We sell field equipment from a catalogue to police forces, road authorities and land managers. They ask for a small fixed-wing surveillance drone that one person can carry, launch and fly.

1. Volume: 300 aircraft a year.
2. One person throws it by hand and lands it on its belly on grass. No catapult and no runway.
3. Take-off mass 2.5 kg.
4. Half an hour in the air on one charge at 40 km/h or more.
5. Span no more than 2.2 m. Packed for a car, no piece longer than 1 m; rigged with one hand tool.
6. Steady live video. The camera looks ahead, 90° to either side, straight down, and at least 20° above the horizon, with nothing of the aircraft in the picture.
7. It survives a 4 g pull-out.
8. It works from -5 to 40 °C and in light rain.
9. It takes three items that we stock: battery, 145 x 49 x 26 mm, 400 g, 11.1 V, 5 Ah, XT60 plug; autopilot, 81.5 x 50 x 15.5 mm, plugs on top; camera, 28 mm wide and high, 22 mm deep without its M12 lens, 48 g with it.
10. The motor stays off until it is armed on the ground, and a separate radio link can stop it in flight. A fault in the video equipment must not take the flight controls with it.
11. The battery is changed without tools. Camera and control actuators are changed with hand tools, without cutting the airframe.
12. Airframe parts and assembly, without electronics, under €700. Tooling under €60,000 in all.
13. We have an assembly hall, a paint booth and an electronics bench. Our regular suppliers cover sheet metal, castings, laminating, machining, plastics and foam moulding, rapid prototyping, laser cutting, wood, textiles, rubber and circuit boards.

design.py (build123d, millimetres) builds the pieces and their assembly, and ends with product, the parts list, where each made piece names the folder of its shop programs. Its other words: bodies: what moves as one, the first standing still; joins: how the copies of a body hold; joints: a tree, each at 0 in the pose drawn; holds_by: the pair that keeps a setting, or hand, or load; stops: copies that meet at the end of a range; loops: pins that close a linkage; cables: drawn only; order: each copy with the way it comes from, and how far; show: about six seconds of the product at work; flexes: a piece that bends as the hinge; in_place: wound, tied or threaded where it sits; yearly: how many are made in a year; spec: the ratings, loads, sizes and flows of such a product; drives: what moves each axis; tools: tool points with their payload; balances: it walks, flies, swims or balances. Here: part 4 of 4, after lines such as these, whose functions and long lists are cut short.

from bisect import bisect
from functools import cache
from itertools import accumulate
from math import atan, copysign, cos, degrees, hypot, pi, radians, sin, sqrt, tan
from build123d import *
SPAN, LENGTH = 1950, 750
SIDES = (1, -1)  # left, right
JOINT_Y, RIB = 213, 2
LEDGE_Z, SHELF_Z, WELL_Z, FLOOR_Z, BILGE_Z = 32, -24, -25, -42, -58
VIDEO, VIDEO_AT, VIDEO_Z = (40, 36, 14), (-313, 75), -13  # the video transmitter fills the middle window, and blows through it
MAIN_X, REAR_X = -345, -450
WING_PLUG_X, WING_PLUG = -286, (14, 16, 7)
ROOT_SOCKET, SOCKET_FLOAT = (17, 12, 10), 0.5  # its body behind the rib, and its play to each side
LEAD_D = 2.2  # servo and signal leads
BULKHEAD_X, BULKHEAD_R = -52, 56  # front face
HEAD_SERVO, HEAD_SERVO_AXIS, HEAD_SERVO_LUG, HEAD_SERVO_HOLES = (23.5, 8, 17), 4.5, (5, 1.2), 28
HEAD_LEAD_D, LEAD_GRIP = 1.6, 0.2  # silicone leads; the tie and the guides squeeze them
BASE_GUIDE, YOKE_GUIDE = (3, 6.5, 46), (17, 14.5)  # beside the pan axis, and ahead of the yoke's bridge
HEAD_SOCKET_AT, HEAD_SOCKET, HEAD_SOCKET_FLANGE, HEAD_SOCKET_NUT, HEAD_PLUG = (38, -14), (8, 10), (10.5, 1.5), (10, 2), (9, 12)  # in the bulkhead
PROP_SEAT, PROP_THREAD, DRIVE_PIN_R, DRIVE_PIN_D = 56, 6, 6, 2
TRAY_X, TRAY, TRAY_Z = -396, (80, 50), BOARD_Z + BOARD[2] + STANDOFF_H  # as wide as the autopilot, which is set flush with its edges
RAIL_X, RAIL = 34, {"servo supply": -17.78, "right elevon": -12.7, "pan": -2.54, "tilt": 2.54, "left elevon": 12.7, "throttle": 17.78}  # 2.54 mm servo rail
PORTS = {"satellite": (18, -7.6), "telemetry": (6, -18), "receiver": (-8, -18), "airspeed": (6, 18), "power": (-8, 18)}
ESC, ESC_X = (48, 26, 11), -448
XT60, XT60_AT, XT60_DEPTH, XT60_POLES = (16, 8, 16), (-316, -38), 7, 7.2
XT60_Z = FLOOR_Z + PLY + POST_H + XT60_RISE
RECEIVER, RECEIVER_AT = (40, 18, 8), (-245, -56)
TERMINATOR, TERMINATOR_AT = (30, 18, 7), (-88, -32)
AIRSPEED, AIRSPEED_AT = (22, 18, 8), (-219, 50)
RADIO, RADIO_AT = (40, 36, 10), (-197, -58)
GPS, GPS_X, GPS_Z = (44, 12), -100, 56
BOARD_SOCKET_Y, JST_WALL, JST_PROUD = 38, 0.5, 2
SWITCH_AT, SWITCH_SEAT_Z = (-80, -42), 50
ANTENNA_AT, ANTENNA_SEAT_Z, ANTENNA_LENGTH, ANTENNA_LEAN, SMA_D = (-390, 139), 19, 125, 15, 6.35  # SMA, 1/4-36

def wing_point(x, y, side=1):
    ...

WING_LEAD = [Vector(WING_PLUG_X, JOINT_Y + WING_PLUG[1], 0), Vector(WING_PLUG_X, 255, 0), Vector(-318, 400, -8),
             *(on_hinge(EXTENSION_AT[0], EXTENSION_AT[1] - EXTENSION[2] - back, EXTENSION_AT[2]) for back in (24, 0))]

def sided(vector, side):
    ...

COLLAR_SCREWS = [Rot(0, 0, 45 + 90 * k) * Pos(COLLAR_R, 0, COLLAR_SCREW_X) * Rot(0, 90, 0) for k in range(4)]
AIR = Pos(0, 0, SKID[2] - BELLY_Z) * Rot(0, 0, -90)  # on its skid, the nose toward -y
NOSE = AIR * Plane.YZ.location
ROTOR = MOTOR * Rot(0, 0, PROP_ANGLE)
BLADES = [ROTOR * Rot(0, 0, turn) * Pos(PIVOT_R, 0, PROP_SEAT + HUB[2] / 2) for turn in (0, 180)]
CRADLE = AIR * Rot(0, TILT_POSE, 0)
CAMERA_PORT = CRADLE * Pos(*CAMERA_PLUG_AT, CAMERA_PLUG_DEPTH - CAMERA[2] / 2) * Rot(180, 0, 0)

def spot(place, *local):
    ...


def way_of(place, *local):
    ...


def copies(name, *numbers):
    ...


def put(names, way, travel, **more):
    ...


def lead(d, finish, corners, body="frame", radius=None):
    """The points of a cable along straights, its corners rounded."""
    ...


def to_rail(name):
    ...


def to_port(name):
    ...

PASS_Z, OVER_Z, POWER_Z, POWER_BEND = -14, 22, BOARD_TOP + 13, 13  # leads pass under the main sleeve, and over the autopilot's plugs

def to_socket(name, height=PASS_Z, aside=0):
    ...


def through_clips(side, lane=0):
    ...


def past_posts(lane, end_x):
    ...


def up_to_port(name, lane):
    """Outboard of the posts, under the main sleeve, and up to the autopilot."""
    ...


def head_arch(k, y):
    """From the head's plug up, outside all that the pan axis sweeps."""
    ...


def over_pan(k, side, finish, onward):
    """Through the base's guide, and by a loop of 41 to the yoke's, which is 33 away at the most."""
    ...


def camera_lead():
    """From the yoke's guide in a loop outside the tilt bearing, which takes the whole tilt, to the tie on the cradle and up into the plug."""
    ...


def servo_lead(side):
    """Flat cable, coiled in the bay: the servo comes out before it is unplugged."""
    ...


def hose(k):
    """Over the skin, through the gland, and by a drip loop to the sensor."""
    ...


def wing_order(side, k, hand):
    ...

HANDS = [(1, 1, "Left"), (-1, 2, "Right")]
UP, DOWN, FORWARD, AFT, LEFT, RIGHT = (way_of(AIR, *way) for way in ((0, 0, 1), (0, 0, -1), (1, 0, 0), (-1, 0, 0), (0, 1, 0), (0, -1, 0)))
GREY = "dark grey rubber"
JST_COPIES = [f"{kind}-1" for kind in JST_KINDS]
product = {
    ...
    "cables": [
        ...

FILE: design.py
        *(servo_lead(side) for side in SIDES), *(lead(LEAD_D, "orange rubber", [sided(p, side) for p in WING_LEAD]) for side in SIDES),
        *(lead(LEAD_D, "orange rubber", [(WING_PLUG_X, side * (JOINT_Y - RIB - ROOT_SOCKET[1]), 0), (WING_PLUG_X, side * 82, 0), (WING_PLUG_X, side * 62, 22), (-338, side * 62, 22), (-342, RAIL[name], 29), *to_rail(name)])
          for side, name in zip(SIDES, ("left elevon", "right elevon"))),
        camera_lead(),
        lead(HEAD_LEAD_D, "orange rubber", [*head_arch(1, 0), (HEAD_SERVO_AXIS - HEAD_SERVO[0], 0, BASE_GUIDE[2])]),
        over_pan(2, 1, "orange rubber", [(YOKE_GUIDE[0], 33, 12), (HEAD_SERVO[1] / 2, 33, 12)]),
        lead(3, GREY, [(BULKHEAD_X - HEAD_SOCKET[1], *HEAD_SOCKET_AT), (-85, *HEAD_SOCKET_AT), *through_clips(1), (MAIN_X + 15, BOARD_SOCKET_Y, PASS_Z), *to_socket("head")]),
        lead(LEAD_D, GREY, [*to_socket("video")[::-1], *((x, VIDEO_AT[1] - 14, VIDEO_Z + 3) for x in (MAIN_X - 15, VIDEO_AT[0] - VIDEO[1] / 2))]),
        # The coaxial lead lies slack in the wing root, and is plugged into the transmitter above the hatch
        lead(2, "brown rubber", [*((x, VIDEO_AT[1] - 6, VIDEO_Z + 3) for x in (VIDEO_AT[0] - VIDEO[1] / 2, -372)), (-372, 82, -2), (-372, 118, -2), (-422, 118, -2),
                                 (-422, ANTENNA_AT[1], -2), (*ANTENNA_AT, -2), (*ANTENNA_AT, ANTENNA_SEAT_Z - 10)]),
        lead(LEAD_D, "red rubber", [*to_socket("autopilot", OVER_Z)[::-1], *to_port("power")]),
        *(lead(1.4, "white rubber", [*to_socket("pulses", 27, aside)[::-1], *to_rail(name)]) for name, aside in (("pan", -2), ("tilt", 0), ("throttle", 2))),
        lead(LEAD_D, "red rubber", [*to_socket("servo supply", 27)[::-1], *to_rail("servo supply")]),
        lead(1.8, "white rubber", [*to_socket("throttle", -18)[::-1], (ESC_X + 16, -BOARD_SOCKET_Y, -18), (ESC_X + 16, -ESC[1] / 2, -18)]),
        lead(LEAD_D, GREY, [*((x, TERMINATOR_AT[1], SHELF_Z + 4) for x in (TERMINATOR_AT[0] - TERMINATOR[0] / 2, -110)), *through_clips(-1, -1), *past_posts(0, MAIN_X - 5), *to_socket("termination")]),
        lead(LEAD_D, GREY, [(*SWITCH_AT, SWITCH_SEAT_Z - 16), (*SWITCH_AT, 14), *through_clips(-1), *past_posts(1, MAIN_X - 15), *to_socket("arming")]),
        lead(LEAD_D, GREY, [(GPS_X, -16, GPS_Z - GPS[1]), (GPS_X, -16, 34), (GPS_X - 18, -40, 10), *through_clips(-1, 1), *up_to_port("satellite", 2)]),
        lead(LEAD_D, GREY, [*((x, RADIO_AT[1] + 15, SHELF_Z + 5) for x in (RADIO_AT[0] - RADIO[0] / 2, -270)), *up_to_port("telemetry", 3)]),
        lead(LEAD_D, GREY, [*((x, RECEIVER_AT[1], SHELF_Z + 4) for x in (RECEIVER_AT[0] - RECEIVER[0] / 2, -275)), *up_to_port("receiver", 4)]),
        lead(LEAD_D, GREY, [*((x, 56, SHELF_Z + 4) for x in (AIRSPEED_AT[0] - AIRSPEED[0] / 2, -250)), (-282, 56, 17), (MAIN_X - 20, 56, 17), (TRAY_X + PORTS["airspeed"][0], 56, OVER_Z), *to_port("airspeed")]),
        hose(0), hose(1),
    ],
    "order": [
        *(step for side, k, hand in HANDS for step in wing_order(side, k, hand)),
        {"group": "motor unit", "steps": [{"put": ["Motor cup-1"]}, put(["Motor stator-1", *copies("Motor bearing", 1, 2), "Motor rotor-1"], AFT, 20), put(copies("Motor screw with thread lock", 1, 2, 3, 4), FORWARD, 40)]},
        # The leads of the power plug and of the speed controller are soldered to the board while it lies free, and both go in with the stack
        {"group": "board unit", "steps": [{"put": ["Power board-1"]}, put([f"Board socket {copy}" for copy in JST_COPIES], UP, 10)]},
        {"group": "stack", "steps": [
            {"put": ["Floor tray-1"]}, put([*copies("Stack screw", 1, 2, 3, 4), *copies("Post screw", 1, 2)], DOWN, 25), put([*copies("Spacer", 1, 2, 3, 4), *copies("Post", 1, 2)], UP, 20),
            put(["@board unit"], UP, 20), put([*copies("Standoff", 1, 2, 3, 4), "Power plug-1"], UP, 20), put("Avionics tray-1", UP, 20), put([*copies("Tray screw", 1, 2, 3, 4), *copies("Post screw", 3, 4)], UP, 20),
            put([*copies("Damping pad", 1, 2, 3, 4), *copies("Battery strip", 1, 2), *copies("Cable clip", 1, 2, 3, 4)], UP, 10), put(["Autopilot-1", "Autopilot board-1"], UP, 20)]},
        {"group": "bulkhead unit", "steps": [{"put": ["Bulkhead-1"]}, put([*copies("Camera damper", 1, 2, 3, 4), "Head socket-1"], FORWARD, 15), put([*copies("Damper nut", 1, 2, 3, 4), "Head socket nut-1"], AFT, 15),
                                             put("Desiccant-1", FORWARD, 15), put("Nose ring-1", FORWARD, 20)]},
        {"group": "deck", "steps": [{"put": ["Upper shell-1"]}, put(["Satellite receiver-1", "Antenna plate-1"], DOWN, 70),
                                    put([*copies("Magnet", 1, 2, 3, 4), "Arming switch-1", "Antenna socket-1", "Pitot tube-1", "Hose gland-1"], UP, 45), put("Antenna nut-1", DOWN, 20)]},
        {"group": "camera unit", "steps": [{"put": ["Camera cradle-1"]}, put("Camera-1", way_of(CRADLE, 1, 0, 0), 30), put(copies("Camera screw", 1, 2), way_of(CRADLE, -1, 0, 0), 15), put("Lens-1", way_of(CRADLE, 1, 0, 0), 15)]},
        {"group": "camera head", "steps": [
            {"put": ["Camera base-1"]}, put(["Pan bearing outer ring-1", "Pan bearing inner ring-1"], DOWN, 15), put(["Pan servo-1", "Pan servo output-1"], UP, 20), put(copies("Servo screw", 1, 2), UP, 20),
            put("Camera yoke-1", DOWN, 20), put("Yoke screw-1", DOWN, 45), put(["Tilt bearing outer ring-1", "Tilt bearing inner ring-1"], RIGHT, 15), put(["@camera unit"], FORWARD, 45),
            put("Tilt axle-1", RIGHT, 20), put(["Tilt servo-1", "Tilt servo output-1"], LEFT, 20), put(copies("Servo screw", 3, 4), LEFT, 20),
            put("Camera plug-1", way_of(CAMERA_PORT, 0, 0, 1), 15), {"put": ["Cable tie-1"], "in_place": "tied"}]},
        {"group": "propeller unit", "steps": [{"put": ["Propeller hub-1"]}, *(step for k, place in enumerate(BLADES, 1) for step in (
            put(f"Propeller blade-{k}", way_of(place, 1, 0, 0), 20), put(f"Blade screw-{k}", way_of(place, 0, 1, 0), 25), put(f"Blade nut-{k}", way_of(place, 0, -1, 0), 10)))]},
        {"group": "hatch unit", "steps": [{"put": ["Hatch-1"]}, put(copies("Magnet", 5, 6, 7, 8), DOWN, 10), put("Hatch pull-1", UP, 20)]},
        {"put": ["Lower shell-1"]},
        put("Belly skid-1", DOWN, 10),
        put(["Control receiver-1", "Termination receiver-1", "Airspeed sensor-1", "Telemetry radio-1", "Transmitter tray-1"], UP, 45),
        put(["@stack", "Speed controller-1"], UP, 70),
        put(["Main sleeve-1", "Rear sleeve-1", *copies("Root socket", 1, 2)], UP, 30),
        put(["@motor unit"], UP, 50),
        put(["@bulkhead unit"], UP, 70),
        put(["@deck"], UP, 90),
        put("Video transmitter-1", RIGHT, 48, path=[way_of(AIR, *move) for move in ((0, -48, 0), (0, 0, 100))]),
        put(copies("Transmitter screw", 1, 2), UP, 90),
        put([f"Board plug {copy}" for copy in JST_COPIES], UP, 90),
        put([*copies("Servo plug", *range(1, len(RAIL) + 1)), *copies("Signal plug", *range(1, len(PORTS) + 1))], UP, 60),
        put("Rain trap-1", UP, 120),
        put("Root rib-1", LEFT, 15), put("Root rib-2", RIGHT, 15),
        put([*copies("Lock block", 1, 2), *copies("Fin", 1, 2), "Antenna-1"], UP, 30),
        put(copies("Lock insert", 1, 2), UP, 15),
        put(["@camera head"], FORWARD, 60),
        put([*copies("Damper screw", 1, 2, 3, 4), "Head plug-1"], FORWARD, 80),
        put("Dome gasket-1", FORWARD, 50), put("Dome-1", FORWARD, 50), put("Collar-1", FORWARD, 87),
        *(put(f"Collar screw-{k}", way_of(NOSE * place, 0, 0, 1), 15) for k, place in enumerate(COLLAR_SCREWS, 1)),
        put(["Main joiner-1", "Rear joiner-1"], LEFT, 620),
        put(["@Left panel"], LEFT, 200), put(["@Right panel"], RIGHT, 200),
        put(copies("Wing link", 1, 2), UP, 15), put(copies("Wing screw", 1, 2, 3, 4), UP, 15),
        put("Battery-1", UP, 24, path=[way_of(AIR, *move) for move in ((0, 0, 24), (-30, 0, 0), (0, 0, 110))]),
        {"put": ["Battery strap-1"], "in_place": "threaded"},  # it is laid through the tray's slots before the stack goes in, and only closed here
        put("Battery plug-1", UP, 60),
        put(["@hatch unit"], UP, 45),
        put(["@propeller unit"], AFT, 30), put("Spinner nut-1", AFT, 20),
    ],
    "show": [
        {"move": {"propeller": 720, "left elevon": 18, "right elevon": 18, "pan": -70, "tilt": 10}, "seconds": 1.5, "steady": True},
        {"move": {"propeller": 1440, "left elevon": -18, "right elevon": 18, "pan": 70, "tilt": 30}, "seconds": 1.5, "steady": True},
        {"move": {"propeller": 2160, "left elevon": 18, "right elevon": -18, "pan": 0, "tilt": 68}, "seconds": 1.5, "steady": True},
        {"move": {"propeller": 2880, "left elevon": 0, "right elevon": 0, "pan": 0, "tilt": 0}, "seconds": 1.5, "steady": True},
    ],
    "spec": {"size": [SPAN, LENGTH, None], "grams": 2500, "volts": 11.1, "watts": 100, "run_hours": 0.5, "celsius": [-5, 40], "use": "outdoor",
             # a pull-out at 4 g: each panel takes 37 % of 98 N of lift; the propeller's thrust; the hand on the battery's plug
             "loads": [*({"on": f"{hand} wing-1", "newtons": 36, "way": UP, "at": spot(AIR, *wing_point(-430, side * 540, -1))} for side, _, hand in HANDS),
                       {"on": "Propeller hub-1", "newtons": 17, "way": FORWARD, "at": spot(ROTOR, 0, 0, PROP_SEAT)},
                       *({"on": "Power plug-1", "newtons": 40, "way": way, "at": spot(AIR, *XT60_AT, XT60_Z - XT60_DEPTH)} for way in (UP, DOWN))]},
}
